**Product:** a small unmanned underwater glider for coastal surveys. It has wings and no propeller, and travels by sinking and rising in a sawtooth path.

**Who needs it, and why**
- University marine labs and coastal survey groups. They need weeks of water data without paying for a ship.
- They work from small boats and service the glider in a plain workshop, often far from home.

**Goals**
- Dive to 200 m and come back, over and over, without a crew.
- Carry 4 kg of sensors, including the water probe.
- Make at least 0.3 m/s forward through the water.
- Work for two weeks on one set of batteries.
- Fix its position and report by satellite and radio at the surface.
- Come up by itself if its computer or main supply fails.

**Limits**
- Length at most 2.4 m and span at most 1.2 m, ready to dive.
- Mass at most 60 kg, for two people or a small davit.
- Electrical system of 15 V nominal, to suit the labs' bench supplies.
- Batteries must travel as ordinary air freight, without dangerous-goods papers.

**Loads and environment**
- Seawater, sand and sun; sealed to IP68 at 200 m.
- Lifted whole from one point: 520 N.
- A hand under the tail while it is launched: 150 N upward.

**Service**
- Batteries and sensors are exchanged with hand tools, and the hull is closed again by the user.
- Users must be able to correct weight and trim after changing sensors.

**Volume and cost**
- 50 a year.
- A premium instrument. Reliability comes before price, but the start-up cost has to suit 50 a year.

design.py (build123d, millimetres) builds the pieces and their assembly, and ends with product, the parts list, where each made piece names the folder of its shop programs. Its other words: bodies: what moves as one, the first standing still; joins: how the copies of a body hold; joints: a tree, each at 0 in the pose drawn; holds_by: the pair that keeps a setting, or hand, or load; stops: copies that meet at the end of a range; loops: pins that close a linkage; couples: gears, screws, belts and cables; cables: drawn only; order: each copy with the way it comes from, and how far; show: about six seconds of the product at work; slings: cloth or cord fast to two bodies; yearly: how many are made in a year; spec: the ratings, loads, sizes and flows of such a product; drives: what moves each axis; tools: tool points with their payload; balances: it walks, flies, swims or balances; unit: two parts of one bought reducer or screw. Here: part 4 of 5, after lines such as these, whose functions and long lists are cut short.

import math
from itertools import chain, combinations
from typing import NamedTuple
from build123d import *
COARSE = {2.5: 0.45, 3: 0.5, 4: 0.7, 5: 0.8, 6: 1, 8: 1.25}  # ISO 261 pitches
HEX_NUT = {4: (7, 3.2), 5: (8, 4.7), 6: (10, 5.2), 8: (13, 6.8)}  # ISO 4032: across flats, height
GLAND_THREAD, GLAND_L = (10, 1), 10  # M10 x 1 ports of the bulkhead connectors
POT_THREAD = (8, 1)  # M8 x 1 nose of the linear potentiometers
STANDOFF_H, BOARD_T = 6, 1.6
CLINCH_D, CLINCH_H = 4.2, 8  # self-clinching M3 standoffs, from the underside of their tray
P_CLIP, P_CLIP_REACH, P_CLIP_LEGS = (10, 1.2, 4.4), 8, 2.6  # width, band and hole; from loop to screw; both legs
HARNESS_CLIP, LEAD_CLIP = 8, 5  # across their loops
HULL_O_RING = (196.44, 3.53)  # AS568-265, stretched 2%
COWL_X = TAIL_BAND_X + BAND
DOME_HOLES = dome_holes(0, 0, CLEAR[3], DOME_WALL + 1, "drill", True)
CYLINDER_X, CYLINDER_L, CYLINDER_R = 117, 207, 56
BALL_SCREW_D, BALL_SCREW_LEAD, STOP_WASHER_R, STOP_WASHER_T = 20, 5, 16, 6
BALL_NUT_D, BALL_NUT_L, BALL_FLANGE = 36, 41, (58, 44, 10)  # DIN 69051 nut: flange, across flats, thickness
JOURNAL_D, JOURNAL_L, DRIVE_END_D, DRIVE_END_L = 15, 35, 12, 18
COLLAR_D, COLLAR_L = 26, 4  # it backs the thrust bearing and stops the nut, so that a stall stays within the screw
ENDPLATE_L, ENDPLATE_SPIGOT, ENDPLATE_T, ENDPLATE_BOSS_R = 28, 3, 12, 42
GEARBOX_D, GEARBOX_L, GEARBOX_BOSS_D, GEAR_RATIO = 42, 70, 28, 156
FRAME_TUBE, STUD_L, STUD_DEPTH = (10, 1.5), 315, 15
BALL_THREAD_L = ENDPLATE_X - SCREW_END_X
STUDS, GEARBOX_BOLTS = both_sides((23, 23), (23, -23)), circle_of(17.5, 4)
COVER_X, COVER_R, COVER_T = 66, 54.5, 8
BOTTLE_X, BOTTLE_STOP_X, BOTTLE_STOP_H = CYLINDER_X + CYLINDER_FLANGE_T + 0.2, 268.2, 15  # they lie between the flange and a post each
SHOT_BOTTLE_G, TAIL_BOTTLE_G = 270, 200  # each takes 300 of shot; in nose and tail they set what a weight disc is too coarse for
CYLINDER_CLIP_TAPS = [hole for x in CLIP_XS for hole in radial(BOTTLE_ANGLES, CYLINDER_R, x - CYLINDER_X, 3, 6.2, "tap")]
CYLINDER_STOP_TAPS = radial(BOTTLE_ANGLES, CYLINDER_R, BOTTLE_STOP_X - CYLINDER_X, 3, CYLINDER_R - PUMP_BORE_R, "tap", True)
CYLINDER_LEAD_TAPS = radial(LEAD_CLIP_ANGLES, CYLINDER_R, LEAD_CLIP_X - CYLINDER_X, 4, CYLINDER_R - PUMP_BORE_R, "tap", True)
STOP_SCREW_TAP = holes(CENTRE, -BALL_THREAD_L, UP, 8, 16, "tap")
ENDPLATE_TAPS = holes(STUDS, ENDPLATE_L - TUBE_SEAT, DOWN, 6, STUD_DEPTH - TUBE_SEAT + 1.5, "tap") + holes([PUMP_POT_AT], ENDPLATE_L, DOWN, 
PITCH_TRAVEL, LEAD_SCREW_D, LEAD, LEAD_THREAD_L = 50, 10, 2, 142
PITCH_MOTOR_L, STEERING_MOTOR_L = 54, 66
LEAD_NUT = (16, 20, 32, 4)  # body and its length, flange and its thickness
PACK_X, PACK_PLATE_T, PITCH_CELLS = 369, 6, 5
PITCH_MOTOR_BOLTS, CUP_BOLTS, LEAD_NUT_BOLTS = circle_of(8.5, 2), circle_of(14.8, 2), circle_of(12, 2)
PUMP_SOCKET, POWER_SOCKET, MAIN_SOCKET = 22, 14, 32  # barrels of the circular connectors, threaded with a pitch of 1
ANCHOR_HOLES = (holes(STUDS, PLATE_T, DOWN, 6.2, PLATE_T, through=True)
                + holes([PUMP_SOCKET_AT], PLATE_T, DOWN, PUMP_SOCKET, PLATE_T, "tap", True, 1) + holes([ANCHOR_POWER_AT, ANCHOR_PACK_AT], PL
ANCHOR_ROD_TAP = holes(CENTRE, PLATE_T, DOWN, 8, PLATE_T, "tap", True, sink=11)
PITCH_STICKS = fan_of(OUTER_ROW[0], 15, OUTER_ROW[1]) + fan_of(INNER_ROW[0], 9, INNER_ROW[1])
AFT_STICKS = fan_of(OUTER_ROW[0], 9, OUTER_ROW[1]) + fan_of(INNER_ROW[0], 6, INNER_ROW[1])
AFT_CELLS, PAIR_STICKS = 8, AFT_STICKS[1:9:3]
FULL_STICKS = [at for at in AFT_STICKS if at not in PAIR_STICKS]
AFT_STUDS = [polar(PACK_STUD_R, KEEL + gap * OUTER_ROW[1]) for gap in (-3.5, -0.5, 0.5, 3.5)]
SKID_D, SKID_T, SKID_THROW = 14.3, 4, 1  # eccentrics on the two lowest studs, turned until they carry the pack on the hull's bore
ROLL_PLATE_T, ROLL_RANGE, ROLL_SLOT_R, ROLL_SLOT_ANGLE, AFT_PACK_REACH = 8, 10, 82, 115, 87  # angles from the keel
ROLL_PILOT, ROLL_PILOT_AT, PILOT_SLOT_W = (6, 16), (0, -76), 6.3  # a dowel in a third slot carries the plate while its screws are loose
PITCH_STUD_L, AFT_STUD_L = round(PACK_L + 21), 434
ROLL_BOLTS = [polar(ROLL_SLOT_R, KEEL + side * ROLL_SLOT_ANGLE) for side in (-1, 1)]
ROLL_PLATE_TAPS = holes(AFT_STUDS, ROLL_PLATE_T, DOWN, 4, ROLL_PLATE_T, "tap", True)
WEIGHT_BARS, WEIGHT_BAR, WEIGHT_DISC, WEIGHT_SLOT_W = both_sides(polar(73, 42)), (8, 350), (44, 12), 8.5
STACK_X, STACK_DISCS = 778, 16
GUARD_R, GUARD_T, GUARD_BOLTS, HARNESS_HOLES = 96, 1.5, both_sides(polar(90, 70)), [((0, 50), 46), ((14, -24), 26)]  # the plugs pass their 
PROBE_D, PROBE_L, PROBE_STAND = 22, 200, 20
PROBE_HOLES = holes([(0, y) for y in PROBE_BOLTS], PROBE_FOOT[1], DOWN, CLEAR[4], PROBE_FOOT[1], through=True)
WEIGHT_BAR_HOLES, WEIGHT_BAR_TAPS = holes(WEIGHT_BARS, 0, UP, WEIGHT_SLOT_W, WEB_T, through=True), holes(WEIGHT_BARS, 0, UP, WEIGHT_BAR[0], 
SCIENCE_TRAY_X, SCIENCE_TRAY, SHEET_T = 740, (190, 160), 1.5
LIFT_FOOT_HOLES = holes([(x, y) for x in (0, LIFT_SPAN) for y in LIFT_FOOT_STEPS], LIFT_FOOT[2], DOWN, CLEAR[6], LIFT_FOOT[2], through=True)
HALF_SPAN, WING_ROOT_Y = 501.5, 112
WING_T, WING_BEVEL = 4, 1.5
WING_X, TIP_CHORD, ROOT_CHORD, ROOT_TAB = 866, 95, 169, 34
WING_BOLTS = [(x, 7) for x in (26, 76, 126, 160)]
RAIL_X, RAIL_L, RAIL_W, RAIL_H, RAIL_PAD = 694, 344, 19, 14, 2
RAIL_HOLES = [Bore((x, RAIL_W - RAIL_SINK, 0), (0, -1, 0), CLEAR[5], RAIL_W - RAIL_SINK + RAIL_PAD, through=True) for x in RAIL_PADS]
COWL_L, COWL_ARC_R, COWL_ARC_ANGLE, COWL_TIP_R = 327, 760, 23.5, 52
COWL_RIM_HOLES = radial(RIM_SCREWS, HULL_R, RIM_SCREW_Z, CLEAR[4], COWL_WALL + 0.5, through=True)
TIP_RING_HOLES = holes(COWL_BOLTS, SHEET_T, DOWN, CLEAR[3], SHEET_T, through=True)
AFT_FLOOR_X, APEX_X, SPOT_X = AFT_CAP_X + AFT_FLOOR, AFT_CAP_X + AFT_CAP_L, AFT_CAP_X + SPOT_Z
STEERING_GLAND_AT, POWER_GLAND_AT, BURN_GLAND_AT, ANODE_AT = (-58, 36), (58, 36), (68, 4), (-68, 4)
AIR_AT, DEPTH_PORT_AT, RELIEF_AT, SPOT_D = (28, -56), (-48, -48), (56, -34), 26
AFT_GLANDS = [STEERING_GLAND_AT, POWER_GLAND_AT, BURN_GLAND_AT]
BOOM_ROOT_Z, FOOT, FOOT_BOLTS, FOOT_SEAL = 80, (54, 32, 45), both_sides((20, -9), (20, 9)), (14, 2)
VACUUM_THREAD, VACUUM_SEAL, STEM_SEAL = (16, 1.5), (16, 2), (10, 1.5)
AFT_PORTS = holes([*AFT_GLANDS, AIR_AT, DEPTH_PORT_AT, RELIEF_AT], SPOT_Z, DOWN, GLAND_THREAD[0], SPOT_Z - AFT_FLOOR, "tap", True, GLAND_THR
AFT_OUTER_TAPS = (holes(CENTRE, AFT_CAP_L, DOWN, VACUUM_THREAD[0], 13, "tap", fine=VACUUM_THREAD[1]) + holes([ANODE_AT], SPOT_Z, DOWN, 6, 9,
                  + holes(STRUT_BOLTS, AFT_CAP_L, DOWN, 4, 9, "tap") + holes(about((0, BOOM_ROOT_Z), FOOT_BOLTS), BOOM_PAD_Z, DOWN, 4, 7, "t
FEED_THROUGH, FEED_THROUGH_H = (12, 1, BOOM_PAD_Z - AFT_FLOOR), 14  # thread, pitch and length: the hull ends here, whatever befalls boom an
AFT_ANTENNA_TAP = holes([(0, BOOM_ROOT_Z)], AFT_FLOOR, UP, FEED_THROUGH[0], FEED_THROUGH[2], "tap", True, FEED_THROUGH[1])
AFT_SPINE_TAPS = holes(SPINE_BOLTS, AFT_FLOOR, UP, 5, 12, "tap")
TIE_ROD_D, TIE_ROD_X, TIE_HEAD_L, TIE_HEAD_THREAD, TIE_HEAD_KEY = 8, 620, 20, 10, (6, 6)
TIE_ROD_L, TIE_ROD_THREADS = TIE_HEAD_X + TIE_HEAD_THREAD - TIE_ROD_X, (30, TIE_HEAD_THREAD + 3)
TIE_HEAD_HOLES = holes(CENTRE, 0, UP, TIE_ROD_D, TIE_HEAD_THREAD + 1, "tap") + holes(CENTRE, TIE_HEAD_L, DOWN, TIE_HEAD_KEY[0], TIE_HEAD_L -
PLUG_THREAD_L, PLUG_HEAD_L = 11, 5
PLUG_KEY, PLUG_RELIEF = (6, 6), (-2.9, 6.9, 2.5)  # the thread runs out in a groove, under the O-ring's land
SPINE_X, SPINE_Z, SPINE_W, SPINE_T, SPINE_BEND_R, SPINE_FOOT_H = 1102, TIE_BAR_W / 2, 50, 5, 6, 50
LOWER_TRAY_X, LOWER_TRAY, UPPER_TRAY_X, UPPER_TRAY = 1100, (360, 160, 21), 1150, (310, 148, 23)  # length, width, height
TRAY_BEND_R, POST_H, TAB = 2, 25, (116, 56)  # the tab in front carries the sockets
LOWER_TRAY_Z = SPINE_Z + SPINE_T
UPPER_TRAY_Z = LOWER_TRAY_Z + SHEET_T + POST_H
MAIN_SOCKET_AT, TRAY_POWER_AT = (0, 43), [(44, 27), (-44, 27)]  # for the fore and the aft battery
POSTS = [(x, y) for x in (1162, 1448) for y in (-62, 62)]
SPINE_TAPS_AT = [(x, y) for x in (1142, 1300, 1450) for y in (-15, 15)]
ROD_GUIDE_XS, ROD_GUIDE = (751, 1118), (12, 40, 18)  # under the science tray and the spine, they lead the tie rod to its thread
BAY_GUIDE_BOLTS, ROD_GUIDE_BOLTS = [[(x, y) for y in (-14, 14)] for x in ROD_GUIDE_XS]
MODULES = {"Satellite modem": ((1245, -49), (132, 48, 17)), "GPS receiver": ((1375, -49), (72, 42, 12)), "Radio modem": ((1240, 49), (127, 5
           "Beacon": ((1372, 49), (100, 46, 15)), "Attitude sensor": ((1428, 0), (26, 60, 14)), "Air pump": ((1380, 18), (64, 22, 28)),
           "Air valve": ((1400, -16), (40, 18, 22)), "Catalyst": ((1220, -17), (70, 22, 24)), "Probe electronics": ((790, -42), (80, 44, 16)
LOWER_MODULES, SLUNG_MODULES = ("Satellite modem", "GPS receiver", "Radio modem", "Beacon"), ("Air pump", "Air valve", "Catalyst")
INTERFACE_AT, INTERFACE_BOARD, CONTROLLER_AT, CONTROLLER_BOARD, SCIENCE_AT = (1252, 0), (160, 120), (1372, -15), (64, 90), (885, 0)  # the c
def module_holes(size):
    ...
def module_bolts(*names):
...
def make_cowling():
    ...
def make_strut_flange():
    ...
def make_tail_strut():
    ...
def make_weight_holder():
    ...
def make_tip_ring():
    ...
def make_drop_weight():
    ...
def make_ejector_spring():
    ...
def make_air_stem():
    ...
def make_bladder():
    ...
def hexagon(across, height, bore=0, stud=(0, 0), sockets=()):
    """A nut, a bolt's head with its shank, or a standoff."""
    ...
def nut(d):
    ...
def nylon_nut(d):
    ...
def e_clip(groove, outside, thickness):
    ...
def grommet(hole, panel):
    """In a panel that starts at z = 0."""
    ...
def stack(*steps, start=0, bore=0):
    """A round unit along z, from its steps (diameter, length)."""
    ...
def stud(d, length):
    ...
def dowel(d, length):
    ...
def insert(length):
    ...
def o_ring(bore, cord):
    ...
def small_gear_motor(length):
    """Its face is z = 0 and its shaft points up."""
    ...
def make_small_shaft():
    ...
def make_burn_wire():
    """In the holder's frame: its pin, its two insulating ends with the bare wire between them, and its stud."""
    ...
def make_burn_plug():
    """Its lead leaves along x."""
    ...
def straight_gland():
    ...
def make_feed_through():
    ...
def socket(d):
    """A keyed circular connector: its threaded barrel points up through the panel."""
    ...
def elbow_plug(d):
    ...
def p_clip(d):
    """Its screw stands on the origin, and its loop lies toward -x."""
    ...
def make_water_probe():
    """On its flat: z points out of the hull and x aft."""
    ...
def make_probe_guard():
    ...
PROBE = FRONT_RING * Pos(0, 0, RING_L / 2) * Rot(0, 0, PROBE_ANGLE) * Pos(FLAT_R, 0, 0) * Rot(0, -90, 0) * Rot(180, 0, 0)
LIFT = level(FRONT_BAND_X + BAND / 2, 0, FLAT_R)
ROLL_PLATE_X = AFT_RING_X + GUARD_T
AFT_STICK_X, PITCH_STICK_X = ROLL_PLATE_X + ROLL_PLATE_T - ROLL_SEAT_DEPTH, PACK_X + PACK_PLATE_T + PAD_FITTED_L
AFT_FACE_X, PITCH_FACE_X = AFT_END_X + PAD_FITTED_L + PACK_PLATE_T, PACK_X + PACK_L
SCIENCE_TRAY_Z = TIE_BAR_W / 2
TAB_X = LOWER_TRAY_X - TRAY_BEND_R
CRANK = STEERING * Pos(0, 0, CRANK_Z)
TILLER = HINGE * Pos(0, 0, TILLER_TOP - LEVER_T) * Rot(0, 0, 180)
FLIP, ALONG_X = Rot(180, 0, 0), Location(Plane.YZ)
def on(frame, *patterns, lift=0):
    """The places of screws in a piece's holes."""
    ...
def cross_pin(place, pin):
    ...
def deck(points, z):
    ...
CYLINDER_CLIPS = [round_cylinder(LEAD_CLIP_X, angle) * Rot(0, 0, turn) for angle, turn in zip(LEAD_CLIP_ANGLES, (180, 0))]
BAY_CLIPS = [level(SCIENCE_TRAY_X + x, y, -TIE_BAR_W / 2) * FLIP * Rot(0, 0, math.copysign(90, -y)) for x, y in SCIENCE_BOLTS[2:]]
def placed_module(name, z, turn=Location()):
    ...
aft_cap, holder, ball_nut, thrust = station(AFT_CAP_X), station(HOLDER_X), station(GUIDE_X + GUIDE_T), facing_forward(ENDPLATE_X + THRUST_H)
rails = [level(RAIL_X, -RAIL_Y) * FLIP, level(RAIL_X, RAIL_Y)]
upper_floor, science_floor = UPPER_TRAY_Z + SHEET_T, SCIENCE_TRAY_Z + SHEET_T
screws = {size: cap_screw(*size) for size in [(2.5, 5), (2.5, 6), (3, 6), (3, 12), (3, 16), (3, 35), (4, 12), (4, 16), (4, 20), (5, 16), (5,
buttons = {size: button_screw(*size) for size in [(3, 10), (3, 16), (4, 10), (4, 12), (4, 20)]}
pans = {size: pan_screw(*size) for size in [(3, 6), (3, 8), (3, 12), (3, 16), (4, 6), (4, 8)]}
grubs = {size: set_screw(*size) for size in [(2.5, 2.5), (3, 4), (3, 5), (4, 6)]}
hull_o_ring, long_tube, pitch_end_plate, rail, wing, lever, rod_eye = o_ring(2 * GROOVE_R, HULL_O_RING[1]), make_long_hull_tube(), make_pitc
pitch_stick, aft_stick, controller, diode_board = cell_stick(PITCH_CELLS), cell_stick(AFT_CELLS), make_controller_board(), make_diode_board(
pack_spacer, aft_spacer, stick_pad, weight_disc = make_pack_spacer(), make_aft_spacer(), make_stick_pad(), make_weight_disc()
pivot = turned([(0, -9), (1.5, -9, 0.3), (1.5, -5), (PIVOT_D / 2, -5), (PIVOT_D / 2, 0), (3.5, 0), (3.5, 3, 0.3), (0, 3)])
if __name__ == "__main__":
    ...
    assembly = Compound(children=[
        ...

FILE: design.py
        *[place * p_clip(LEAD_CLIP) for place in (*CYLINDER_CLIPS, BAY_CLIPS[1])],  # Lead clip
        *[place * Pos(0, 0, P_CLIP_LEGS) * pans[4, 8] for place in CYLINDER_CLIPS + BAY_CLIPS],  # Lead clip screw
        *[place * pans[3, 8] for place in deck(BAY_GUIDE_BOLTS, science_floor)],  # Bay guide screw
        PROBE * make_water_probe(),  # Water probe-1
        PROBE * Pos(8, 0, PROBE_STAND) * Rot(0, 90, 0) * make_probe_guard(),  # Probe guard-1
        *[seat * screws[4, 12] for seat in on(PROBE, PROBE_HOLES)],  # Probe screw
        LIFT * make_lifting_bar(),  # Lifting bar-1
        *[seat * screws[6, 16] for seat in on(LIFT, LIFT_FOOT_HOLES)],  # Lifting bar screw
        # Wings
        *[place * rail for place in rails],  # Wing rail
        *[seat * screws[5, 25] for place in rails for seat in on(place, RAIL_HOLES)],  # Rail screw
        level(WING_X, -WING_ROOT_Y, (RAIL_H + WING_T) / 2) * FLIP * wing,  # Wing-1
        level(WING_X, WING_ROOT_Y, (RAIL_H + WING_T) / 2) * wing,  # Wing-2
        *[level(WING_X + x, side * (WING_ROOT_Y + y), RAIL_H / 2 + WING_T) * buttons[4, 12] for side in (-1, 1) for x, y in WING_BOLTS],  # Wing screw
        # Aft battery
        station(ROLL_PLATE_X) * make_roll_plate(),  # Roll plate-1
        facing_forward(AFT_FACE_X) * make_aft_end_plate(),  # Aft end plate-1
        *[station(AFT_STICK_X, at) * aft_stick for at in FULL_STICKS],  # Aft stick
        *[station(AFT_STICK_X, at) * aft_stick for at in PAIR_STICKS],  # Pair stick
        *[station(ROLL_PLATE_X + AFT_STUD_L + 0.2, at) * stud(4, AFT_STUD_L) for at in AFT_STUDS],  # Aft stud
        *[station(ROLL_PLATE_X + ROLL_PLATE_T, at) * aft_spacer for at in AFT_STUDS],  # Aft spacer
        *[station(AFT_FACE_X + SKID_T * (at in AFT_STUDS[1:3]), at) * nylon_nut(4) for at in AFT_STUDS],  # Aft nut
        *[station(ROLL_PLATE_X + ROLL_PLATE_T, at) * stack((12, 1.6), bore=6.4) for at in ROLL_BOLTS],  # Roll washer
        *[station(ROLL_PLATE_X + ROLL_PLATE_T + 1.6, at) * screws[6, 20] for at in ROLL_BOLTS],  # Roll screw
        facing_forward(AFT_STICK_X - 0.3, ROLL_PILOT_AT) * dowel(*ROLL_PILOT),  # Roll pilot-1
        # Aft cap and chassis
        aft_cap * make_aft_cap(),  # Aft cap-1
        *[station(SPOT_X, at) * straight_gland() for at in AFT_GLANDS],  # Straight bulkhead
        station(SPOT_X, ANODE_AT) * stack((6, 8), (20, 22), start=-8),  # Anode-1
        station(SPOT_X, RELIEF_AT) * stack((GLAND_THREAD[0], GLAND_L), (17, 8), (14, 10), start=-GLAND_L),  # Relief valve-1
        facing_forward(AFT_FLOOR_X, DEPTH_PORT_AT) * stack((GLAND_THREAD[0], 9), (19, 26), (8, 4), start=-9),  # Depth transducer-1
        facing_forward(AFT_FLOOR_X, (0, BOOM_ROOT_Z)) * make_feed_through(),  # Antenna feed-through-1
        level(SPINE_X, 0, SPINE_Z) * make_spine(),  # Spine-1
        *[seat * screws[5, 16] for seat in on(level(SPINE_X, 0, SPINE_Z), SPINE_FOOT_HOLES)],  # Spine screw
        level(LOWER_TRAY_X, 0, LOWER_TRAY_Z) * make_lower_tray(),  # Lower tray-1
        *[place * pans[4, 6] for place in deck(SPINE_TAPS_AT, LOWER_TRAY_Z + SHEET_T)],  # Tray screw
        *[place * grommet(DROP_WAY_D, SPINE_T + SHEET_T) for place in deck(DROP_WAYS, SPINE_Z)],  # Lead grommet
        *[station(x - ROD_GUIDE[0] / 2, (0, SPINE_Z)) * make_rod_guide() for x in ROD_GUIDE_XS],  # Rod guide
        *[place * pans[3, 16] for place in deck(ROD_GUIDE_BOLTS, LOWER_TRAY_Z + SHEET_T)],  # Spine guide screw
        placed_module("Air pump", SPINE_Z, FLIP),  # Air pump-1
        placed_module("Air valve", SPINE_Z, FLIP),  # Air valve-1
        placed_module("Catalyst", SPINE_Z, FLIP),  # Catalyst-1
        *[place * pans[3, 12] for place in deck(module_bolts(*SLUNG_MODULES), LOWER_TRAY_Z + SHEET_T)],  # Sling screw
        placed_module("Satellite modem", LOWER_TRAY_Z + SHEET_T),  # Satellite modem-1
        placed_module("GPS receiver", LOWER_TRAY_Z + SHEET_T),  # GPS receiver-1
        placed_module("Radio modem", LOWER_TRAY_Z + SHEET_T),  # Radio modem-1
        placed_module("Beacon", LOWER_TRAY_Z + SHEET_T),  # Beacon-1
        placed_module("Attitude sensor", upper_floor, Rot(0, 0, 180)),  # Attitude sensor-1
        *[place * FLIP * pans[3, 6] for place in deck(module_bolts(*LOWER_MODULES), LOWER_TRAY_Z) + deck(module_bolts("Attitude sensor"), UPPER_TRAY_Z) + deck(module_bolts("Probe electronics"), SCIENCE_TRAY_Z)],  # Module screw
        *[place * hexagon(7, POST_H, bore=4) for place in deck(POSTS, LOWER_TRAY_Z + SHEET_T)],  # Tray post
        *[place * pans[4, 8] for place in [low * FLIP for low in deck(POSTS, LOWER_TRAY_Z)] + deck(POSTS, upper_floor)],  # Post screw
        level(UPPER_TRAY_X, 0, UPPER_TRAY_Z) * make_upper_tray(),  # Upper tray-1
        level(*INTERFACE_AT, UPPER_TRAY_Z + CLINCH_H) * make_interface_board(),  # Interface board-1
        level(*CONTROLLER_AT, UPPER_TRAY_Z + CLINCH_H) * controller,  # Controller board-2
        facing_forward(TAB_X, MAIN_SOCKET_AT) * socket(MAIN_SOCKET),  # Main socket-1
        facing_forward(TAB_X, MAIN_SOCKET_AT) * elbow_plug(MAIN_SOCKET),  # Main plug-1
        facing_forward(TAB_X - SHEET_T, MAIN_SOCKET_AT) * hexagon(36, 4, bore=MAIN_SOCKET),  # Main socket nut-1
        *[facing_forward(TAB_X - SHEET_T, at) * hexagon(17, 3, bore=POWER_SOCKET) for at in TRAY_POWER_AT],  # Battery socket nut
        # Boom, fin and rudder
        station(BOOM_X, (0, BOOM_ROOT_Z)) * make_boom_foot(),  # Boom foot-1
        station(BOOM_X + FOOT_GROOVE[2] / 2, (0, BOOM_ROOT_Z)) * o_ring(*FOOT_SEAL),  # Foot O-ring-1
        *[seat * screws[4, 12] for seat in on(station(BOOM_X, (0, BOOM_ROOT_Z)), FOOT_HOLES)],  # Foot screw
        BOOM * Pos(BOOM_START, 0, 0) * ALONG_X * make_boom(),  # Boom-1
        SHOE_FRAME * make_fin_shoe(),  # Fin shoe-1
        *[BOOM * Pos(x, BOOM_PIN_FLOOR, 0) * Rot(-90, 0, 0) * dowel(*BOOM_PIN) for x in (FOOT_PIN_AT, BRACKET_PIN_AT)],  # Boom pin
        BOOM * Pos(SHOE_PIN_AT, SHOE_PIN_FLOOR, 0) * Rot(-90, 0, 0) * dowel(*SHOE_PIN),  # Shoe pin-1
        FIN * make_fin(),  # Fin-1
        *[seat * insert(FIN_INSERT_L) for seat in on(FIN, fin_seats())],  # Fin insert
        *[seat * buttons[4, 20] for seat in on(SHOE_FRAME, SHOE_HOLES)],  # Fin screw
        FIN * Pos(0, 0, FIN_H) * make_fin_cap(),  # Fin cap-1
        FIN * Pos(PATCH_AT, 0, FIN_H - PATCH_SINK) * stack(PATCH),  # Patch antenna-1
        on(FIN, whip_holes(), lift=-WHIP_SINK)[0] * stud(*HELIX),  # Beacon antenna-1
        on(FIN, whip_holes(), lift=-WHIP_SINK)[1] * stud(*WHIP),  # Whip antenna-1
        HINGE * make_rudder(),  # Rudder-1
        HINGE * Pos(0, 0, TILLER_TOP + FLOAT) * make_lower_bush(),  # Lower bush-1
        HINGE * Pos(0, 0, LUG_AT) * make_upper_bush(),  # Upper bush-1
        HINGE * Pos(0, 0, LUG_AT + LUG_H - TOP_PIN[1]) * dowel(*TOP_PIN),  # Rudder pin-1
        HINGE * Pos(0, 0, TILLER_TOP - LEVER_T) * make_rudder_stock(),  # Rudder stock-1
        on(HINGE, RUDDER_PIN_HOLE, lift=-RUDDER_R - CROSS_PIN[1] / 2)[0] * dowel(*CROSS_PIN),  # Cross pin-1
        *[place * lever for place in (CRANK, TILLER)],  # Lever
        *[seat * grubs[3, 4] for place in (CRANK, TILLER) for seat in on(place, LEVER_TAP)],  # Lever set screw
        *[place * Rot(90, 0, 0) * rod_eye for place in (STEERING * Pos(0, LEVER_R, CRANK_PIN), LINK_END * Rot(0, 180, 0))],  # Rod eye
        *[place * pivot for place in (CRANK * Pos(0, LEVER_R, LEVER_T + 5), TILLER * Pos(0, LEVER_R, -5) * FLIP)],  # Pivot screw
        LINK * Pos(EYE_L - EYE_THREAD, 0, 0) * ALONG_X * make_pushrod(),  # Pushrod-1
        *[LINK * Pos(x, 0, 0) * ALONG_X * nut(PUSHROD_D) for x in (EYE_L, LINK_L - EYE_L - HEX_NUT[PUSHROD_D][1])],  # Pushrod nut
        LINK * Pos(CONDUIT_START, 0, 0) * ALONG_X * make_conduit(),  # Conduit-1
        *[BOOM * Pos(x, 0, 0) * ALONG_X * make_conduit_clip() for x in CLIP_PLACES],  # Conduit clip
        # Steering unit
        station(COWL_X) * make_steering_bracket(),  # Steering bracket-1
        on(STEERING, BRACKET_SEAT)[0] * insert(BRACKET_INSERT_L),  # Bracket insert-1
        on(STEERING, BRACKET_SEAT)[0] * grubs[4, 6],  # Bracket set screw-1
        STEERING * make_steering_head(),  # Steering head-1
        STEERING * Pos(0, 0, HEAD_GROOVE[0]) * o_ring(*HEAD_SEAL),  # Head O-ring-1
        STEERING * make_steering_can(),  # Steering can-1
        *[seat * screws[2.5, 5] for seat in on(STEERING, CAN_HOLES)],  # Can screw
        STEERING * Pos(0, 0, MOTOR_SEAT_Z) * small_gear_motor(STEERING_MOTOR_L),  # Steering motor-1
        STEERING * Pos(0, 0, MOTOR_SEAT_Z) * make_small_shaft(),  # Steering motor shaft-1
        *[seat * grubs[2.5, 2.5] for seat in on(STEERING, HEAD_MOTOR_TAPS, lift=-0.5)],  # Head set screw
        STEERING * make_steering_shaft(),  # Steering shaft-1
        *[STEERING * Pos(0, 0, z) * make_shaft_bush() for z in (SHAFT_BUSH_Z, NECK_H - SHAFT_BUSH_L)],  # Shaft bush

        STEERING * Pos(0, 0, SHAFT_BUSH_Z + SHAFT_BUSH_L + SEAL_ROOM / 2) * o_ring(*SHAFT_SEAL),  # Shaft O-ring-1
        STEERING * Pos(0, 0, NECK_H) * stack(THRUST_WASHER[1:], bore=THRUST_WASHER[0]),  # Shaft washer-1
        STEERING * Pos(0, 0, E_CLIP_Z) * e_clip(*E_CLIP),  # Shaft clip-1
        on(STEERING, STEERING_SHAFT_TAP)[0] * grubs[3, 4],  # Shaft set screw-1
        # Tail
        station(APEX_X) * make_strut_flange(),  # Strut flange-1
        *[seat * screws[4, 12] for seat in on(station(APEX_X), STRUT_FLANGE_HOLES)],  # Strut screw
        station(APEX_X + STRUT_START) * make_tail_strut(),  # Tail strut-1
        cross_pin(level(APEX_X + STRUT_PIN_Z), SOCKET_PIN),  # Socket pin-1
        holder * make_weight_holder(),  # Weight holder-1
        on(holder, HOLDER_BOLT_HOLES)[0] * screws[5, 45],  # Holder bolt-1
        on(holder, HOLDER_BOLT_HOLES)[1] * nylon_nut(5),  # Holder nut-1
        station(HOLDER_X + HOLDER_FLOOR) * make_ejector_spring(),  # Ejector spring-1
        station(WEIGHT_X) * make_drop_weight(),  # Drop weight-1
        holder * make_burn_wire(),  # Burn wire-1
        station(HOLDER_X + PLUG_WINDOW[1] - BURN_CLIP[2]) * e_clip(*BURN_CLIP),  # Burn clip-1
        station(HOLDER_X + BURN_PLUG_Z) * make_burn_plug(),  # Burn plug-1
        station(PLUG_CLIP_X) * make_plug_clip(),  # Plug clip-1
        station(POWER_SOCKET_X, (0, POWER_PLUG_Z)) * stack((8, 10), (POWER_PLUG_D, POWER_PLUG_X - POWER_SOCKET_X - 10), (10, 10)),  # Umbilical socket-1
        station(POWER_PLUG_X, (0, POWER_PLUG_Z)) * turned(GO_PLUG),  # Go plug-1
        station(SPOT_X, AIR_AT) * make_air_stem(),  # Air stem-1
        station(SPOT_X - 0.58, AIR_AT) * o_ring(*STEM_SEAL),  # Stem O-ring-1
        station(COWL_X) * make_bladder(),  # Bladder-1
        station(SPOT_X + NECK_GROOVE[0] - 3.5, AIR_AT) * tube((NECK_D + 1.2, 0.6), 7),  # Bladder clip-1
        station(COWL_X) * make_cowling(),  # Cowling-1
        *[seat * buttons[4, 10] for seat in on(station(COWL_X), COWL_RIM_HOLES)],  # Rim screw
        station(COWL_X + COWL_L) * make_tip_ring(),  # Tip ring-1
        *[seat * buttons[3, 16] for seat in on(station(COWL_X + COWL_L), TIP_RING_HOLES)],  # Cowling screw
    ])


# The product
def copies(name, count, first=1):
    return [f"{name}-{k}" for k in range(first, first + count)]


def made(name, material, finish, **more):
    return {name: {"folder": name.lower().replace(" ", "_"), "material": material, "finish": finish, **more}}


def bought(name, what, material, finish, grams, *threads):
    return {name: {"bought": what, "material": material, "finish": finish, "grams": grams, **({"threads": list(threads)} if threads else {})}}


def standard(what, *names, finish="stainless steel"):
    return {name: {"bought": what, "material": STAINLESS, "finish": finish} for name in names}


def seal(name, size):
    return {name: {"bought": f"ORING {size[0]}x{size[1]}", "material": "rubber NBR", "finish": "black rubber"}}


def thread(male, d, pitch, start, end, at=(0, 0)):
    return {"male": male, "d": d, "pitch": pitch, "from": [*at, start], "to": [*at, end]}


def taps(*patterns):
    return [{"male": False, "d": hole.d, "pitch": hole.pitch, "from": list(hole.at), "to": [a + w * hole.depth for a, w in zip(hole.at, hole.way)]} for hole in chain(*patterns) if hole.kind == "tap"]


def rod_threads(d, length, ends):
    return [thread(True, d, COARSE[d], 0, ends[0]), thread(True, d, COARSE[d], length - ends[1], length)]


def bought_module(name, what, finish, grams, material="aluminium and FR4"):
    return bought(name, what, material, finish, grams, *[thread(False, 3, COARSE[3], 0, 7, at) for at in module_holes(MODULES[name][1])])


def point(frame, x=0, y=0, z=0):
    return [round(v, 3) + 0 for v in (frame * Pos(x, y, z)).position]


def axis(frame, x=0, y=0, z=1):
    return [round(v, 6) for v in (frame * Pos(x, y, z)).position - frame.position]


def put(what, way=None, travel=30):
    step = {"put": [what] if isinstance(what, str) else what}
    return {**step, "from": list(way), "travel": travel} if way else step


def led(name, *moves):
    """A copy that comes in by several straight moves (way, length), named from its place outward."""
    return {"put": [name], "path": [[round(v * length, 3) for v in way] for way, length in moves]}


def each(names, ways, travel=30):
    """One step a copy, from one way or from a way each."""
    return [put(name, way, travel) for name, way in zip(names, ways if isinstance(ways, list) else [ways] * len(names))]


def outward(frame, *patterns):
    return [axis(place) for place in on(frame, *patterns)]


def group(name, *steps):
    return {"group": name, "steps": list(steps)}


ALU, SHEET_ALU, STAINLESS, ACETAL = "aluminium 6061-T6", "aluminium 5052-H32", "stainless steel 316", "acetal (POM)"
YELLOW, DARK, BLACK, CHROMATE = "#f2d716 paint", "#33363b anodised aluminium", "#17181a plastic", "#b9a55c anodised aluminium"
FORE, AFT, ABOVE, BELOW, PORT_SIDE, STARBOARD_SIDE = (0, -1, 0), (0, 1, 0), (0, 0, 1), (0, 0, -1), (1, 0, 0), (-1, 0, 0)
HINGE_UP, HINGE_DOWN, BOOM_AFT, LINK_AFT, LINK_FORE = (tuple(way) for way in (axis(HINGE), axis(HINGE, z=-1), axis(BOOM, 1, 0, 0), axis(LINK, 1, 0, 0), axis(LINK, -1, 0, 0)))
PUMP_UNIT = f"planetary gearbox 42 mm, {GEAR_RATIO}:1, 15 N m, with 15 V 90 W motor and 12 V latching brake"
THRUST_UNIT = "thrust ball bearing 51202, 15 x 32 x 12"
BALL_UNIT = f"ball screw and nut {BALL_SCREW_D} x {BALL_SCREW_LEAD}, thread {BALL_THREAD_L - COLLAR_L} long, ends machined with a collar, 15.2 kN dynamic"
PITCH_UNIT = "planetary gear motor 22 mm, 84:1, 12 V, 90 rpm, 0.25 N m"
LEAD_UNIT = f"lead screw Tr{LEAD_SCREW_D} x {LEAD} with flanged bronze nut, one end machined"
STEERING_UNIT = "planetary gear motor 22 mm, 1621:1, 12 V, 5 rpm, 0.7 N m, with a slip clutch of 0.8 N m and an absolute encoder on its output"
PROBE_UNIT = "unpumped conductivity, temperature and depth probe, 500 psi, with O-rings on its stem"
SMALL_MOTOR_TAPS = [thread(False, 2.5, COARSE[2.5], -4, 0, at) for at in PITCH_MOTOR_BOLTS]


def connector(name, d, what, grams):
    return {**bought(f"{name} socket", f"keyed circular connector, {what}, panel half", "PBT-GF30", BLACK, grams, thread(True, d, 1, 0, 20)),
            **bought(f"{name} plug", f"keyed circular connector, {what}, cable half", "PBT-GF30", BLACK, grams, thread(False, d, 1, 13, 20))}


PIECES = {
    **made("Nose dome", "ABS", BLACK), **made("Front cap", ALU, DARK), **made("Port cover", ACETAL, BLACK),
    **made("Pump cylinder", ALU, DARK), **made("Piston", ALU, "aluminium"), **made("Diaphragm retainer", ALU, DARK), **made("Guide disc", ACETAL, "white plastic"),
    **made("Guide shoe", ACETAL, "white plastic"), **made("Stop washer", "steel C45", "blackened steel"), **made("Front stop", ALU, "aluminium"), **made("Aft stop", ALU, "aluminium"),
    **made("Pump endplate", ALU, DARK, threads=taps(ENDPLATE_TAPS)), **made("Pump coupling", "steel C45", "blackened steel"), **made("Motor spacer", "stainless steel 304", "stainless steel"),
    **made("Frame tube", "stainless steel 304", "stainless steel"), **made("Motor plate", ALU, "aluminium"), **made("Anchor plate", ALU, "aluminium", threads=taps(ANCHOR_HOLES, ANCHOR_ROD_TAP)),
    **made("Motor cup", ALU, "aluminium"), **made("Pitch coupling", "stainless steel 303", "stainless steel"), **made("Carriage", ACETAL, "white plastic"),
    **made("Pitch end plate", "ABS", BLACK), **made("Pitch mid plate", SHEET_ALU, "aluminium"), **made("Pack spacer", ALU, "aluminium"), **made("Skid", ACETAL, "white plastic"),
    **made("Stick pad", "foam", "black rubber"),  # EPDM sponge, 35 kPa when squeezed by a third
    **made("Roll plate", SHEET_ALU, "aluminium", threads=taps(ROLL_PLATE_TAPS)), **made("Aft end plate", "ABS", BLACK), **made("Aft spacer", ALU, "aluminium"),
    **made("Long hull tube", ALU, YELLOW, inside=DARK), **made("Bay tube", ALU, YELLOW, inside=DARK), **made("Front ring", ALU, DARK), **made("Aft ring", ALU, DARK, threads=taps(WEIGHT_BAR_TAPS)),
    **made("Tie bar", ALU, "aluminium"), **made("Weight disc", "stainless steel 304", "stainless steel"), **made("Guard plate", SHEET_ALU, "aluminium"),
    **made("Science tray", SHEET_ALU, CHROMATE), **made("Lifting bar", ALU, DARK), **made("Wing rail", ALU, DARK),
    **made("Wing", "phenolic laminate", YELLOW),
    **made("Aft cap", ALU, DARK, threads=taps(AFT_PORTS, AFT_OUTER_TAPS, AFT_SPINE_TAPS, AFT_ANTENNA_TAP)), **made("Tie rod", STAINLESS, "stainless steel", threads=rod_threads(TIE_ROD_D, TIE_ROD_L, TIE_ROD_THREADS)),
    **made("Tie rod head", STAINLESS, "stainless steel", threads=taps(TIE_HEAD_HOLES)), **made("Vacuum plug", STAINLESS, "stainless steel", threads=[thread(True, *VACUUM_THREAD, -PLUG_THREAD_L, PLUG_RELIEF[0])]),
    **made("Spine", SHEET_ALU, CHROMATE), **made("Lower tray", SHEET_ALU, CHROMATE), **made("Upper tray", SHEET_ALU, CHROMATE), **made("Rod guide", ACETAL, "white plastic"),
    **made("Interface board", "FR4", "green plastic"), **made("Controller board", "FR4", "green plastic"), **made("Diode board", "FR4", "green plastic"),
    **made("Boom foot", ALU, DARK), **made("Boom", ALU, "aluminium"), **made("Conduit", ALU, DARK), **made("Fin shoe", ALU, DARK),
    **made("Fin", "resin", YELLOW), **made("Fin cap", "resin", YELLOW), **made("Rudder", "resin", YELLOW),
    **made("Rudder stock", STAINLESS, "stainless steel"), **made("Lower bush", ACETAL, BLACK), **made("Upper bush", "phenolic laminate", BLACK), **made("Lever", STAINLESS, "stainless steel"),
    **made("Rod eye", ACETAL, BLACK, threads=taps(EYE_HOLES)), **made("Pushrod", STAINLESS, "stainless steel", threads=rod_threads(PUSHROD_D, PUSHROD_L, PUSHROD_THREADS)), **made("Conduit clip", "ABS", BLACK),
    **made("Steering bracket", "resin", YELLOW), **made("Steering head", ALU, DARK), **made("Steering can", ALU, DARK), **made("Steering shaft", STAINLESS, "stainless steel"), **made("Shaft bush", ACETAL, "white plastic"),
    **made("Strut flange", ALU, DARK), **made("Tail strut", ALU, DARK), **made("Weight holder", "PVC", "grey plastic"),
    **made("Drop weight", STAINLESS, "stainless steel"),
    **made("Ejector spring", "stainless steel 304", "stainless steel"), **made("Plug clip", "ABS", BLACK), **made("Air stem", STAINLESS, "stainless steel", threads=[thread(True, *GLAND_THREAD, -STEM_THREAD_L, STEM_RELIEF[0])]),
    **made("Bladder", "PVC", BLACK),  # soft plastisol, Shore A 80, as for boat fenders
    **made("Cowling", "HDPE", "#f2d716 plastic"), **made("Tip ring", STAINLESS, "stainless steel"),
    # Drives
    **bought("Diaphragm", "rolling diaphragm 94 x 86, stroke 88, fabric-reinforced, 25 bar", "rubber NBR", "black rubber", 22),
    **bought("Ball screw", BALL_UNIT, "bearing steel", "bright steel", 422, thread(True, BALL_SCREW_D, BALL_SCREW_LEAD, -BALL_THREAD_L, -COLLAR_L), thread(True, JOURNAL_D, 1, ENDPLATE_L - 1, JOURNAL_L), *taps(STOP_SCREW_TAP)),
    **bought("Ball nut", BALL_UNIT, "bearing steel", "grey steel", 338, thread(False, BALL_SCREW_D, BALL_SCREW_LEAD, -BALL_NUT_L, BALL_FLANGE[2])),
    **bought("Thrust shaft washer", THRUST_UNIT, "bearing steel 100Cr6", "ground steel", 17.5), **bought("Thrust housing washer", THRUST_UNIT, "bearing steel 100Cr6", "ground steel", 17),
    **bought("Thrust balls", THRUST_UNIT, "bearing steel 100Cr6 balls in a pressed steel cage", "bright steel", 11.5),
    "Pump bearing inner": {"bought": "BEARING 6002"}, "Pump bearing outer": {"bought": "BEARING 6002"},
    **bought("Lock nut", "bearing lock nut KM2, M15 x 1, self-locking", "steel C45", "steel", 10, thread(False, JOURNAL_D, 1, 0, 5)),
    **bought("Key", "parallel key DIN 6885 A 4 x 4 x 14", "steel C45", "steel", 1.6),
    **bought("Pump gearbox", PUMP_UNIT, "steel", "steel", 460, *[thread(False, 4, COARSE[4], 0, 10, at) for at in GEARBOX_BOLTS]),
    **bought("Pump output shaft", PUMP_UNIT, "steel C45", "steel", 75), **bought("Pump motor", PUMP_UNIT, "steel", "blackened steel", 250),
    **bought("Pump rotor", PUMP_UNIT, "copper and steel", "copper", 100), **bought("Pump brake", PUMP_UNIT, "steel", "zinc steel", 90),
    **bought("Pump pot", "linear potentiometer 5k, stroke 90", "aluminium", BLACK, 32, thread(True, *POT_THREAD, 0, 8)),
    **bought("Pump pot rod", "linear potentiometer 5k, stroke 90", "stainless steel 303", "stainless steel", 14, thread(True, 4, COARSE[4], -8, 0)),
    **bought("Pitch pot", "linear potentiometer 5k, stroke 55", "aluminium", BLACK, 24, thread(True, *POT_THREAD, 0, 8)),
    **bought("Pitch pot rod", "linear potentiometer 5k, stroke 55", "stainless steel 303", "stainless steel", 13, thread(True, 4, COARSE[4], -8, 0)),
    **bought("Pitch motor", PITCH_UNIT, "steel and zinc", "steel", 80, *SMALL_MOTOR_TAPS), **bought("Pitch motor shaft", PITCH_UNIT, "steel C45", "steel", 2),
    **bought("Pitch bearing inner", "ball bearing 628-2Z, 8 x 24 x 8", "bearing steel 100Cr6", "ground steel", 5), **bought("Pitch bearing outer", "ball bearing 628-2Z, 8 x 24 x 8", "bearing steel 100Cr6", "ground steel", 12),
    **bought("Lead screw", LEAD_UNIT, "stainless steel 303", "stainless steel", 80, thread(True, LEAD_SCREW_D, LEAD, 0, LEAD_THREAD_L)),
    **bought("Lead nut", LEAD_UNIT, "phosphor bronze", "bronze", 44, thread(False, LEAD_SCREW_D, LEAD, -LEAD_NUT[3], LEAD_NUT[1])),
    **bought("Steering motor", STEERING_UNIT, "steel and zinc", "steel", 115, *SMALL_MOTOR_TAPS), **bought("Steering motor shaft", STEERING_UNIT, "steel C45", "steel", 2),
    **bought("Pivot screw", "shoulder screw 4 x 5, M3", STAINLESS, "stainless steel", 1.6, thread(True, 3, COARSE[3], -9, -5)),
    # Supply, sensors and radios
    **{name: entry for stick, cells in (("Pitch stick", PITCH_CELLS), ("Aft stick", AFT_CELLS))
       for name, entry in bought(stick, f"welded and sleeved stick of {cells} alkaline C cells, with all its leads at one end, {1.5 * cells:g} V 8 Ah", "steel and manganese dioxide", "#2a56a8 plastic", 66 * cells).items()},
    **bought("Pair stick", f"sleeved stick of {AFT_CELLS // 2} separate welded pairs of alkaline C cells, with all their leads at one end, each 3 V 8 Ah", "steel and manganese dioxide", "#2a56a8 plastic", 66 * AFT_CELLS),
    **bought("Altimeter", "altimeter transducer 200 kHz, potted", "polyurethane", BLACK, 60), **bought("Pinger", "pinger transducer 10 kHz, potted", "polyurethane", BLACK, 55, thread(True, 4, COARSE[4], -COVER_T, 0)),
    **bought("Altimeter electronics", "altimeter and pinger electronics module, a supply of 9 to 18 V for each, 1 W", "aluminium and FR4", "#2a56a8 paint", 45),
    **bought("Water probe", PROBE_UNIT, "polyurethane and glass", BLACK, 190), **bought("Probe guard", PROBE_UNIT, "titanium grade 2", "stainless steel", 65),
    **bought("Depth transducer", "pressure transducer 300 psi, M10 x 1, with seal", STAINLESS, "stainless steel", 45, thread(True, *GLAND_THREAD, -9, 0)),
    **bought("Leak sensor", "leak sensor pad, two electrodes", "FR4", "green plastic", 1),
    **bought_module("Satellite modem", "satellite modem module 5 V 4 W", "aluminium", 170), **bought_module("GPS receiver", "GPS receiver module 5 V 0.5 W", "zinc steel", 35),
    **bought_module("Radio modem", "radio modem module 900 MHz, 12 V, 1 W", "#2a56a8 paint", 90), **bought_module("Beacon", "locating beacon module 401 MHz, 7 to 24 V, 1 W", "aluminium", 80),
    **bought_module("Attitude sensor", "compass and tilt sensor module 5 V", BLACK, 30), **bought_module("Probe electronics", "probe electronics module 12 V 0.3 W", "aluminium", 70),
    **bought_module("Air pump", "diaphragm air pump 12 V 3 W with pressure switch and hose barb", BLACK, 85, "PPS and steel"), **bought_module("Air valve", "latching 3/2 solenoid valve 12 V 2 W, with two hose barbs", "brass", 40, "brass and copper"),
    **bought_module("Catalyst", "hydrogen catalyst cartridge", "stainless steel", 45, "palladium on alumina in stainless steel"),
    **bought("Patch antenna", "patch antenna for GPS and satellite link, with amplifier", "ceramic", "white plastic", 35), **bought("Whip antenna", "sleeve dipole antenna, 900 MHz, 50 ohm, tuned for potting", "brass", "brass", 8),
    **bought("Beacon antenna", "loaded helical dipole antenna, 401 MHz, 2 W, with its own match to 50 ohm, needs no ground plane, tuned for potting", "copper on a glass-fibre rod", BLACK, 14),
    **connector("Pump", PUMP_SOCKET, "28 pins", 18), **connector("Main", MAIN_SOCKET, "63 pins", 35), **connector("Battery", POWER_SOCKET, "3 pins 13 A", 8),
    **bought("Main socket nut", "panel nut M32 x 1", "brass", "zinc steel", 10, thread(False, MAIN_SOCKET, 1, 0, 4)),
    **bought("Battery socket nut", "panel nut M14 x 1", "brass", "zinc steel", 2.5, thread(False, POWER_SOCKET, 1, 0, 3)),
    **bought("Elbow bulkhead", "underwater bulkhead connector M10 x 1, 6 pins, with face seal and right-angle plug", "titanium and neoprene", "black rubber", 15, thread(True, *GLAND_THREAD, -GLAND_L, 0)),
    **bought("Straight bulkhead", "underwater bulkhead connector M10 x 1, with face seal and plug", "titanium and neoprene", "black rubber", 18, thread(True, *GLAND_THREAD, -12, 0)),
    **bought("Antenna feed-through", "potted feed-through M12 x 1 with face seal, four coaxial jacks on each side, 70 bar", "titanium and epoxy", "stainless steel", 14, thread(True, *FEED_THROUGH[:2], -FEED_THROUGH[2], 0)),
    **bought("Umbilical socket", "underwater inline connector, 8 pins", "neoprene", "black rubber", 20, thread(True, 10, 1, POWER_PLUG_X - POWER_SOCKET_X, POWER_PLUG_X - POWER_SOCKET_X + 10)),
    **bought("Go plug", "underwater shorting plug, 8 pins, the main switch", "neoprene", "#0e5c46 plastic", 12, thread(False, 10, 1, 0, 10)),
    **bought("Burn wire", "corrodible link, 20 AWG nickel alloy wire bare for 8 mm between two insulating ends, with M4 stud, clip groove and contact pin, 250 N", "nickel alloy and epoxy", BLACK, 2,
             thread(True, BURN_STUD[0], COARSE[4], WEIGHT_X - HOLDER_X - WEIGHT_STEM[1], WEIGHT_X - HOLDER_X - WEIGHT_STEM[1] + BURN_STUD[1])),
    **bought("Burn plug", "underwater right-angle plug, one pin", "neoprene", "black rubber", 1.5),
    **bought("Anode", "sacrificial anode 20 x 22, M6", "zinc", "zinc steel", 52, thread(True, 6, COARSE[6], -8, 0)),
    **bought("Relief valve", "pressure relief valve 8 psi, M10 x 1, with seal, tight against 25 bar outside", STAINLESS, "stainless steel", 24, thread(True, *GLAND_THREAD, -GLAND_L, 0)),
    **{name: entry for piece, grams in (("Ballast bottle", SHOT_BOTTLE_G), ("Tail bottle", TAIL_BOTTLE_G))
       for name, entry in bought(piece, "ballast bottle 60 ml with steel shot", "HDPE", "white plastic", grams).items()},
    **bought("Desiccant", "silica desiccant bag", "silica", "white plastic", 12),
    **{name: {**entry, "flexible": True} for name, entry in bought("Bottle clip", "spring tool clip for 26 to 28 mm", "spring steel", "zinc steel", 4).items()},
    **{name: {**entry, "flexible": True} for piece, d in (("Harness clip", HARNESS_CLIP), ("Lead clip", LEAD_CLIP))
       for name, entry in bought(piece, f"nylon P-clip {d} mm, 10 wide, M4", "PA6", BLACK, 0.7).items()},
    **{name: entry for piece, hole, panel, grams in (("Lead grommet", DROP_WAY_D, SPINE_T + SHEET_T, 0.7), ("Harness grommet", HARNESS_HOLES[0][1], GUARD_T, 2), ("Battery grommet", HARNESS_HOLES[1][1], GUARD_T, 1))
       for name, entry in bought(piece, f"open grommet for a hole of {hole:g} in a panel of {panel:g}", "rubber EPDM", "black rubber", grams).items()},
    **bought("Bladder clip", f"ear hose clip {NECK_D}", STAINLESS, "stainless steel", 2),
    # Seals and fasteners. Screws and set screws are set with thread-locking compound, which also keeps the sea out of the wet threads
    **seal("Hull O-ring", HULL_O_RING), **seal("Plug O-ring", VACUUM_SEAL), **seal("Foot O-ring", FOOT_SEAL), **seal("Head O-ring", HEAD_SEAL), **seal("Shaft O-ring", SHAFT_SEAL), **seal("Stem O-ring", STEM_SEAL),
    **standard("ISO4762 M2.5x5", "Can screw"), **standard("ISO4762 M2.5x6", "Pitch motor screw"), **standard("ISO4762 M3x6", "Sounder screw"), **standard("ISO4762 M3x12", "Lead nut screw"),
    **standard("ISO4762 M3x16", "Cup screw"), **standard("ISO4762 M3x35", "Cover screw"), **standard("ISO4762 M4x20", "Shoe screw"), **standard("ISO4762 M4x12", "Altimeter screw", "Probe screw", "Foot screw", "Strut screw"),
    **standard("ISO4762 M4x16", "Gearbox screw"), **standard("ISO4762 M5x16", "Spine screw"), **standard("ISO4762 M5x20", "Pack screw"), **standard("ISO4762 M5x25", "Endplate screw", "Rail screw"),
    **standard("ISO4762 M6x16", "Lifting bar screw"), **standard("ISO4762 M6x20", "Cylinder screw", "Roll screw"), **standard("ISO4762 M6x35", "Ball nut screw"),
    **standard("ISO7380 M3x10", "Dome screw"), **standard("ISO7380 M3x16", "Cowling screw"), **standard("ISO7380 M4x10", "Rim screw"), **standard("ISO7380 M4x12", "Wing screw"), **standard("ISO7380 M4x20", "Fin screw"), **standard("ISO7380 M5x10", "Retainer screw"),
    **standard("ISO7045 M3x6", "Board screw", "Module screw", "Clip screw"), **standard("ISO7045 M3x8", "Bay guide screw"), **standard("ISO7045 M3x12", "Sling screw"), **standard("ISO7045 M3x16", "Spine guide screw"), **standard("ISO7045 M4x6", "Tray screw"),
    **standard("ISO7045 M4x8", "Guard screw", "Science tray screw", "Post screw", "Lead clip screw"), **standard("ISO4017 M8x20", "Bay bolt"),
    "Stop screw": {"bought": "ISO10642 M8x20", "material": "bolt steel 23MnB4", "finish": "blackened steel"},  # class 10.9
    **standard("ISO4026 M2.5x2.5", "Head set screw"), **standard("ISO4026 M3x4", "Lead set screw", "Lever set screw", "Shaft set screw"),
    **standard("ISO4026 M3x5", "Pitch set screw"), **standard("ISO4026 M4x6", "Coupling set screw", "Bracket set screw"), **standard("ISO4762 M5x45", "Holder bolt"), **standard("ISO7040 M5", "Holder nut"),
    **standard(f"ROD M6x{STUD_L}", "Frame stud"), **standard(f"ROD M4x{PITCH_STUD_L}", "Pitch stud"), **standard(f"ROD M4x{AFT_STUD_L}", "Aft stud"), **standard("ROD M{}x{}".format(*WEIGHT_BAR), "Weight bar"),
    **standard("ISO4032 M4", "Pushrod nut"), **standard("ISO4032 M8", "Weight nut"), **standard("ISO7040 M6", "Frame nut"), **standard("ISO10511 M4", "Pitch nut", "Aft nut"), **standard("ISO7089 M6", "Roll washer"),
    **standard("ISO2338 3x6", "Key pin", "Boom pin"), **standard("ISO2338 6x16", "Roll pilot"), **standard("ISO2338 3x24", "Socket pin"), **standard("ISO2338 3x4", "Shoe pin"),
    **standard("ISO2338 5x28", "Rudder pin"), **standard("ISO2338 2x10", "Cross pin"), **standard("DIN6799 6", "Shaft clip"), **standard("DIN6799 5", "Burn clip"),
    **bought("Shaft washer", "PTFE washer M8, 8.4 x 16 x 1.6", "PTFE", "white plastic", 0.5), "Clinch standoff": {"bought": f"STANDOFF M3x{CLINCH_H}"},
    **{name: entry for piece, length in (("Fin insert", FIN_INSERT_L), ("Bracket insert", BRACKET_INSERT_L))
       for name, entry in bought(piece, f"knurled insert for bonding, M4 x {length}", "brass", "brass", round(0.14 * length, 1), thread(False, 4, COARSE[4], -length, 0)).items()},
    **bought("Standoff", "male-female hexagon standoff M3 x 6 + 6", "brass", "brass", 1.3, thread(True, 3, COARSE[3], -6, 0), thread(False, 3, COARSE[3], 1, STANDOFF_H)),
    **bought("Bottle stop", "male-female hexagon standoff M3 x 15 + 6", "brass", "brass", 3.3, thread(True, 3, COARSE[3], -6, 0), thread(False, 3, COARSE[3], BOTTLE_STOP_H - 6, BOTTLE_STOP_H)),
    **bought("Tray post", "hexagon standoff M4 x 25", "aluminium", "aluminium", 2.2, thread(False, 4, COARSE[4], 0, POST_H)),
    **bought("Pack washer", "heavy washer DIN 7349 M5, 15 x 2", STAINLESS, "stainless steel", 2.4),
}

PITCH_STICK_COPIES, AFT_STICK_COPIES = copies("Pitch stick", len(PITCH_STICKS)), copies("Aft stick", len(FULL_STICKS)) + copies("Pair stick", len(PAIR_STICKS))
PITCH_PADS, AFT_PADS = copies("Stick pad", len(PITCH_STICKS)), copies("Stick pad", len(AFT_STICKS), len(PITCH_STICKS) + 1)
BODIES = {
    "hull": ["Front cap-1"],
    "piston": ["Piston-1", "Diaphragm retainer-1", "Retainer screw-1", "Guide disc-1", "Guide shoe-1", "Shoe screw-1", "Ball nut-1", *copies("Ball nut screw", 6), "Pump pot rod-1"],
    "ball screw": ["Ball screw-1", "Stop washer-1", "Stop screw-1", "Thrust shaft washer-1", "Pump bearing inner-1", "Lock nut-1", *copies("Key", 2), "Pump coupling-1", *copies("Coupling set screw", 2), "Pump output shaft-1"],
    "pump rotor": ["Pump rotor-1"],
    "pitch battery": ["Carriage-1", "Lead nut-1", *copies("Lead nut screw", 2), "Pitch pot rod-1", "Pitch mid plate-1", *copies("Pitch end plate", 2), *PITCH_STICK_COPIES, *PITCH_PADS, *copies("Pitch stud", 6),
                      *copies("Pitch nut", 12), *copies("Pack spacer", 12), *copies("Skid", 4), *copies("Pack washer", 2), *copies("Pack screw", 2), "Diode board-1", *copies("Standoff", 2), *copies("Board screw", 2)],
    "lead screw": ["Lead screw-1", "Pitch bearing inner-1", "Pitch coupling-1", "Pitch set screw-1", "Lead set screw-1", "Pitch motor shaft-1"],
    "aft battery": ["Roll plate-1", "Aft end plate-1", *AFT_STICK_COPIES, *AFT_PADS, *copies("Aft stud", 4), *copies("Aft spacer", 4), *copies("Skid", 2, 5), *copies("Aft nut", 4),
                    "Diode board-2", *copies("Standoff", 2, 3), *copies("Board screw", 2, 3)],
    "rudder": ["Rudder-1", "Rudder stock-1", "Rudder pin-1", "Cross pin-1", "Lever-2", "Lever set screw-2", "Pivot screw-2"],
    "pushrod": ["Pushrod-1", *copies("Rod eye", 2), *copies("Pushrod nut", 2)],
    "crank": ["Steering shaft-1", "Steering motor shaft-1", "Shaft set screw-1", "Shaft clip-1", "Lever-1", "Lever set screw-1", "Pivot screw-1"],
}

JOINS = [
    ["Pump bearing outer-1", "Pump endplate-1", "press"], ["Pump bearing inner-1", "Ball screw-1", "press"], ["Thrust shaft washer-1", "Ball screw-1", "press"],
    *[[clip_copy, bottle, "clamp"] for clip_copy, bottle in zip(copies("Bottle clip", 6), 2 * copies("Ballast bottle", 2) + 2 * ["Tail bottle-1"])],
    *[[stop, guide, "glue"] for name in ("Front stop", "Aft stop") for stop, guide in zip(copies(name, 2), copies("Frame tube", 2))],
    *[[held, "Science tray-1" if k < len(SCIENCE_FEET) else "Upper tray-1", "press"] for k, held in enumerate(copies("Clinch standoff", len(SCIENCE_FEET + UPPER_FEET)))],
    ["Tie rod head-1", "Tie rod-1", "glue"],  # high-strength locking compound holds 10 N m; the rod is drawn up with 1.7
    *[[bar, "Aft ring-1", "glue"] for bar in copies("Weight bar", 2)],  # the same compound keeps the bars in the ring while their nuts are turned
    *[[pin, held, "press"] for pin, held in zip(copies("Key pin", 4), ("Front cap-1", "Front ring-1", "Aft ring-1", "Aft cap-1"))], ["Roll pilot-1", "Aft ring-1", "press"],
    ["Leak sensor-1", "Front cap-1", "glue"], ["Leak sensor-2", "Aft cap-1", "glue"],
    *[[pad, stick, "glue"] for pad, stick in zip(PITCH_PADS + AFT_PADS, PITCH_STICK_COPIES + AFT_STICK_COPIES)],  # contact adhesive keeps each pad on its stick while the pack is open
    ["Desiccant-1", "Science tray-1", "glue"],  # it is taped down, and changed at each opening
    ["Boom-1", "Boom foot-1", "glue"], ["Fin shoe-1", "Boom-1", "glue"],  # epoxy in deep sockets, which the sea presses shut
    *[[pin, "Boom-1", "glue"] for pin in (*copies("Boom pin", 2), "Shoe pin-1")], ["Boom pin-1", "Boom foot-1", "glue"], ["Boom pin-2", "Steering bracket-1", "glue"], ["Shoe pin-1", "Fin shoe-1", "glue"],
    ["Socket pin-1", "Tail strut-1", "press"], ["Socket pin-1", "Strut flange-1", "press"],
    ["Fin-1", "Fin shoe-1", "glue"], ["Fin cap-1", "Fin-1", "glue"], ["Patch antenna-1", "Fin-1", "glue"],  # the fin's hollows are potted with urethane once the leads are in
    *[[held, "Fin-1", "glue"] for held in ("Beacon antenna-1", "Whip antenna-1", *copies("Fin insert", 2))],
    ["Cross pin-1", "Rudder stock-1", "press"], ["Cross pin-1", "Rudder-1", "glue"], ["Bracket insert-1", "Steering bracket-1", "glue"],
    *[[held, "Steering head-1", "press"] for held in copies("Shaft bush", 2)], ["Lower bush-1", "Fin shoe-1", "press"], ["Upper bush-1", "Fin-1", "glue"], ["Rudder pin-1", "Rudder-1", "glue"], ["Steering bracket-1", "Boom-1", "glue"],
    *[[clip_copy, held, "glue"] for clip_copy in copies("Conduit clip", 2) for held in ("Boom-1", "Conduit-1")],
    ["Burn plug-1", "Burn wire-1", "press"], ["Tail strut-1", "Strut flange-1", "glue"], ["Plug clip-1", "Weight holder-1", "glue"], ["Umbilical socket-1", "Plug clip-1", "glue"],
    ["Bladder-1", "Air stem-1", "glue"], ["Bladder clip-1", "Bladder-1", "clamp"],
]


def mounted_board(name, first, count, way):
    return [put(name, way), put(copies("Board screw", count, first), way, 10)]


ORDER = [
    put("Front cap-1"), put("Key pin-1", BELOW, 10), put("Leak sensor-1", AFT, 140), put(copies("Hull O-ring", 2), AFT),
    group("screw", put(["Ball nut-1", "Ball screw-1"]), put("Stop washer-1", FORE), put("Stop screw-1", FORE)),
    group("pump", put("Piston-1"), put("Diaphragm-1", FORE, 40), put("Diaphragm retainer-1", FORE), put("Retainer screw-1", FORE), put("Guide disc-1", AFT),
          put("@screw", AFT, 100), put(copies("Ball nut screw", 6), AFT, 120), put("Pump cylinder-1", AFT, 270), put("Guide shoe-1", ABOVE), put("Shoe screw-1", ABOVE),
          put(["Thrust shaft washer-1", "Thrust balls-1", "Thrust housing washer-1"], AFT, 60), put("Pump endplate-1", AFT, 60), put(copies("Endplate screw", 8), AFT),
          put(["Pump bearing inner-1", "Pump bearing outer-1"], AFT, 40), put("Lock nut-1", AFT), put("Key-1", STARBOARD_SIDE), put("Pump coupling-1", AFT), put("Coupling set screw-1", PORT_SIDE),
          *[step for name in ("Bottle clip", "Clip screw") for step in each(copies(name, 4), outward(station(CYLINDER_X), CYLINDER_CLIP_TAPS))]),
    put("@pump", AFT, 140), put(copies("Cylinder screw", 8), AFT, 280),
    put(copies("Ballast bottle", 2), AFT, 210), *each(copies("Bottle stop", 2), outward(station(CYLINDER_X), CYLINDER_STOP_TAPS), 10),
    *[step for name in ("Lead clip", "Lead clip screw") for step in each(copies(name, 2), outward(station(CYLINDER_X), CYLINDER_LEAD_TAPS))],
    put("Altimeter electronics-1", PORT_SIDE, 60), put(copies("Sounder screw", 2), PORT_SIDE, 60),

    put(["Pump pot-1", "Pump pot rod-1"], AFT, 150), put(copies("Frame stud", 4), AFT), put(copies("Motor spacer", 4), AFT, 300),
    group("pitch motor", put("Motor cup-1"), put(["Pitch motor-1", "Pitch motor shaft-1"], FORE), put(copies("Pitch motor screw", 2), AFT), put("Pitch coupling-1", AFT), put("Pitch set screw-1", ABOVE)),
    group("motors", put("Motor plate-1"), put(["Pump gearbox-1", "Pump output shaft-1", "Pump motor-1", "Pump rotor-1", "Pump brake-1"], AFT, 40), put(copies("Gearbox screw", 4), FORE),
          put("Key-2", STARBOARD_SIDE, 6), put(["Pitch bearing inner-1", "Pitch bearing outer-1"], FORE), put("@pitch motor", FORE), put(copies("Cup screw", 2), AFT), put(["Pitch pot-1", "Pitch pot rod-1"], FORE, 110)),
    put("@motors", AFT, 340), put("Coupling set screw-2", PORT_SIDE), put(copies("Frame tube", 4), AFT, 250), put(copies("Front stop", 2), AFT, 250),
    group("carriage", put("Carriage-1"), put(["Lead nut-1", "Lead screw-1"], FORE, 70), put(copies("Lead nut screw", 2), FORE)),
    put("@carriage", AFT, 270), put("Lead set screw-1", ABOVE), put(copies("Aft stop", 2), AFT, 120),
    group("anchor", put("Anchor plate-1"), put(["Pump socket-1", *copies("Battery socket", 2)], FORE)),
    put("@anchor", AFT, 40), put(copies("Frame nut", 4), AFT),
    put("Elbow bulkhead-1", FORE), put("Port cover-1", FORE), put(copies("Cover screw", 4), FORE, 40), put("Altimeter-1", FORE), put(copies("Altimeter screw", 4), FORE, 40), put("Pinger-1", FORE),
    put("Nose dome-1", FORE, 110), *each(copies("Dome screw", 4), outward(station(0), DOME_HOLES)),
    put("Long hull tube-1", AFT, 480),
    group("pitch pack", put("Pitch end plate-1"), put(PITCH_PADS, AFT), put(copies("Pitch stud", 6), AFT), put(copies("Skid", 2), FORE), put(copies("Pitch nut", 12)[::2], FORE), put(copies("Pack spacer", 6), AFT, 270),
          *each(PITCH_STICK_COPIES, AFT), put("Pitch mid plate-1", AFT, 150), put(copies("Pack spacer", 6, 7), AFT, 150), put("Pitch end plate-2", AFT, 50), put(copies("Skid", 2, 3), AFT),
          put(copies("Pitch nut", 12)[1::2], AFT), put(copies("Standoff", 2), AFT, 10), *mounted_board("Diode board-1", 1, 2, AFT)),
    put("@pitch pack", AFT, 340), put(copies("Pack washer", 2), AFT, 210), put(copies("Pack screw", 2), AFT, 210), put(["Pump plug-1", *copies("Battery plug", 2)], AFT, 70),
    group("science", put("Science tray-1"), put([*copies("Clinch standoff", 4), "Rod guide-1"], BELOW), put(copies("Bay guide screw", 2), ABOVE), put("Probe electronics-1", ABOVE), put(copies("Module screw", 2, 11), BELOW),
          *mounted_board("Controller board-1", 5, 4, ABOVE), put("Desiccant-1", ABOVE)),
    group("weights", put("Aft ring-1"), put("Key pin-3", BELOW, 10), put("Roll pilot-1", AFT), put(copies("Hull O-ring", 2, 7), FORE), put(copies("Hull O-ring", 2, 9), AFT), put(copies("Weight bar", 2), FORE),
          put(copies("Weight nut", 4)[1::2], FORE, 310), put(copies("Weight nut", 4)[::2], FORE, 100)),
    group("guard", put("Guard plate-1"), put(["Harness grommet-1", "Battery grommet-1"], AFT)),
    group("bay", put("Front ring-1"), put("Key pin-2", BELOW, 10), put(copies("Hull O-ring", 2, 3), FORE), put(copies("Hull O-ring", 2, 5), AFT), put(copies("Tie bar", 2), AFT, 50), put(copies("Bay bolt", 2), FORE),
          put("@science", ABOVE, 110), put(copies("Science tray screw", 4), ABOVE), put(["Harness clip-1", "Lead clip-3"], BELOW), put(copies("Lead clip screw", 2, 3), BELOW),
          put("Bay tube-1", AFT, 320), put("@weights", AFT, 360), put(copies("Bay bolt", 2, 3), AFT),
          *[led(disc, (inward, WEIGHT_BARS[1][0]), (FORE, 300)) for first, inward in ((1, STARBOARD_SIDE), (STACK_DISCS + 1, PORT_SIDE)) for disc in copies("Weight disc", STACK_DISCS, first)[::-1]],
          put("@guard", AFT), put(copies("Guard screw", 2), AFT), put(["Water probe-1", "Probe guard-1"], axis(PROBE)), put(copies("Probe screw", 2), axis(PROBE), 40),
          put("Lifting bar-1", ABOVE), put(copies("Lifting bar screw", 4), ABOVE)),
    put("@bay", AFT, 40),
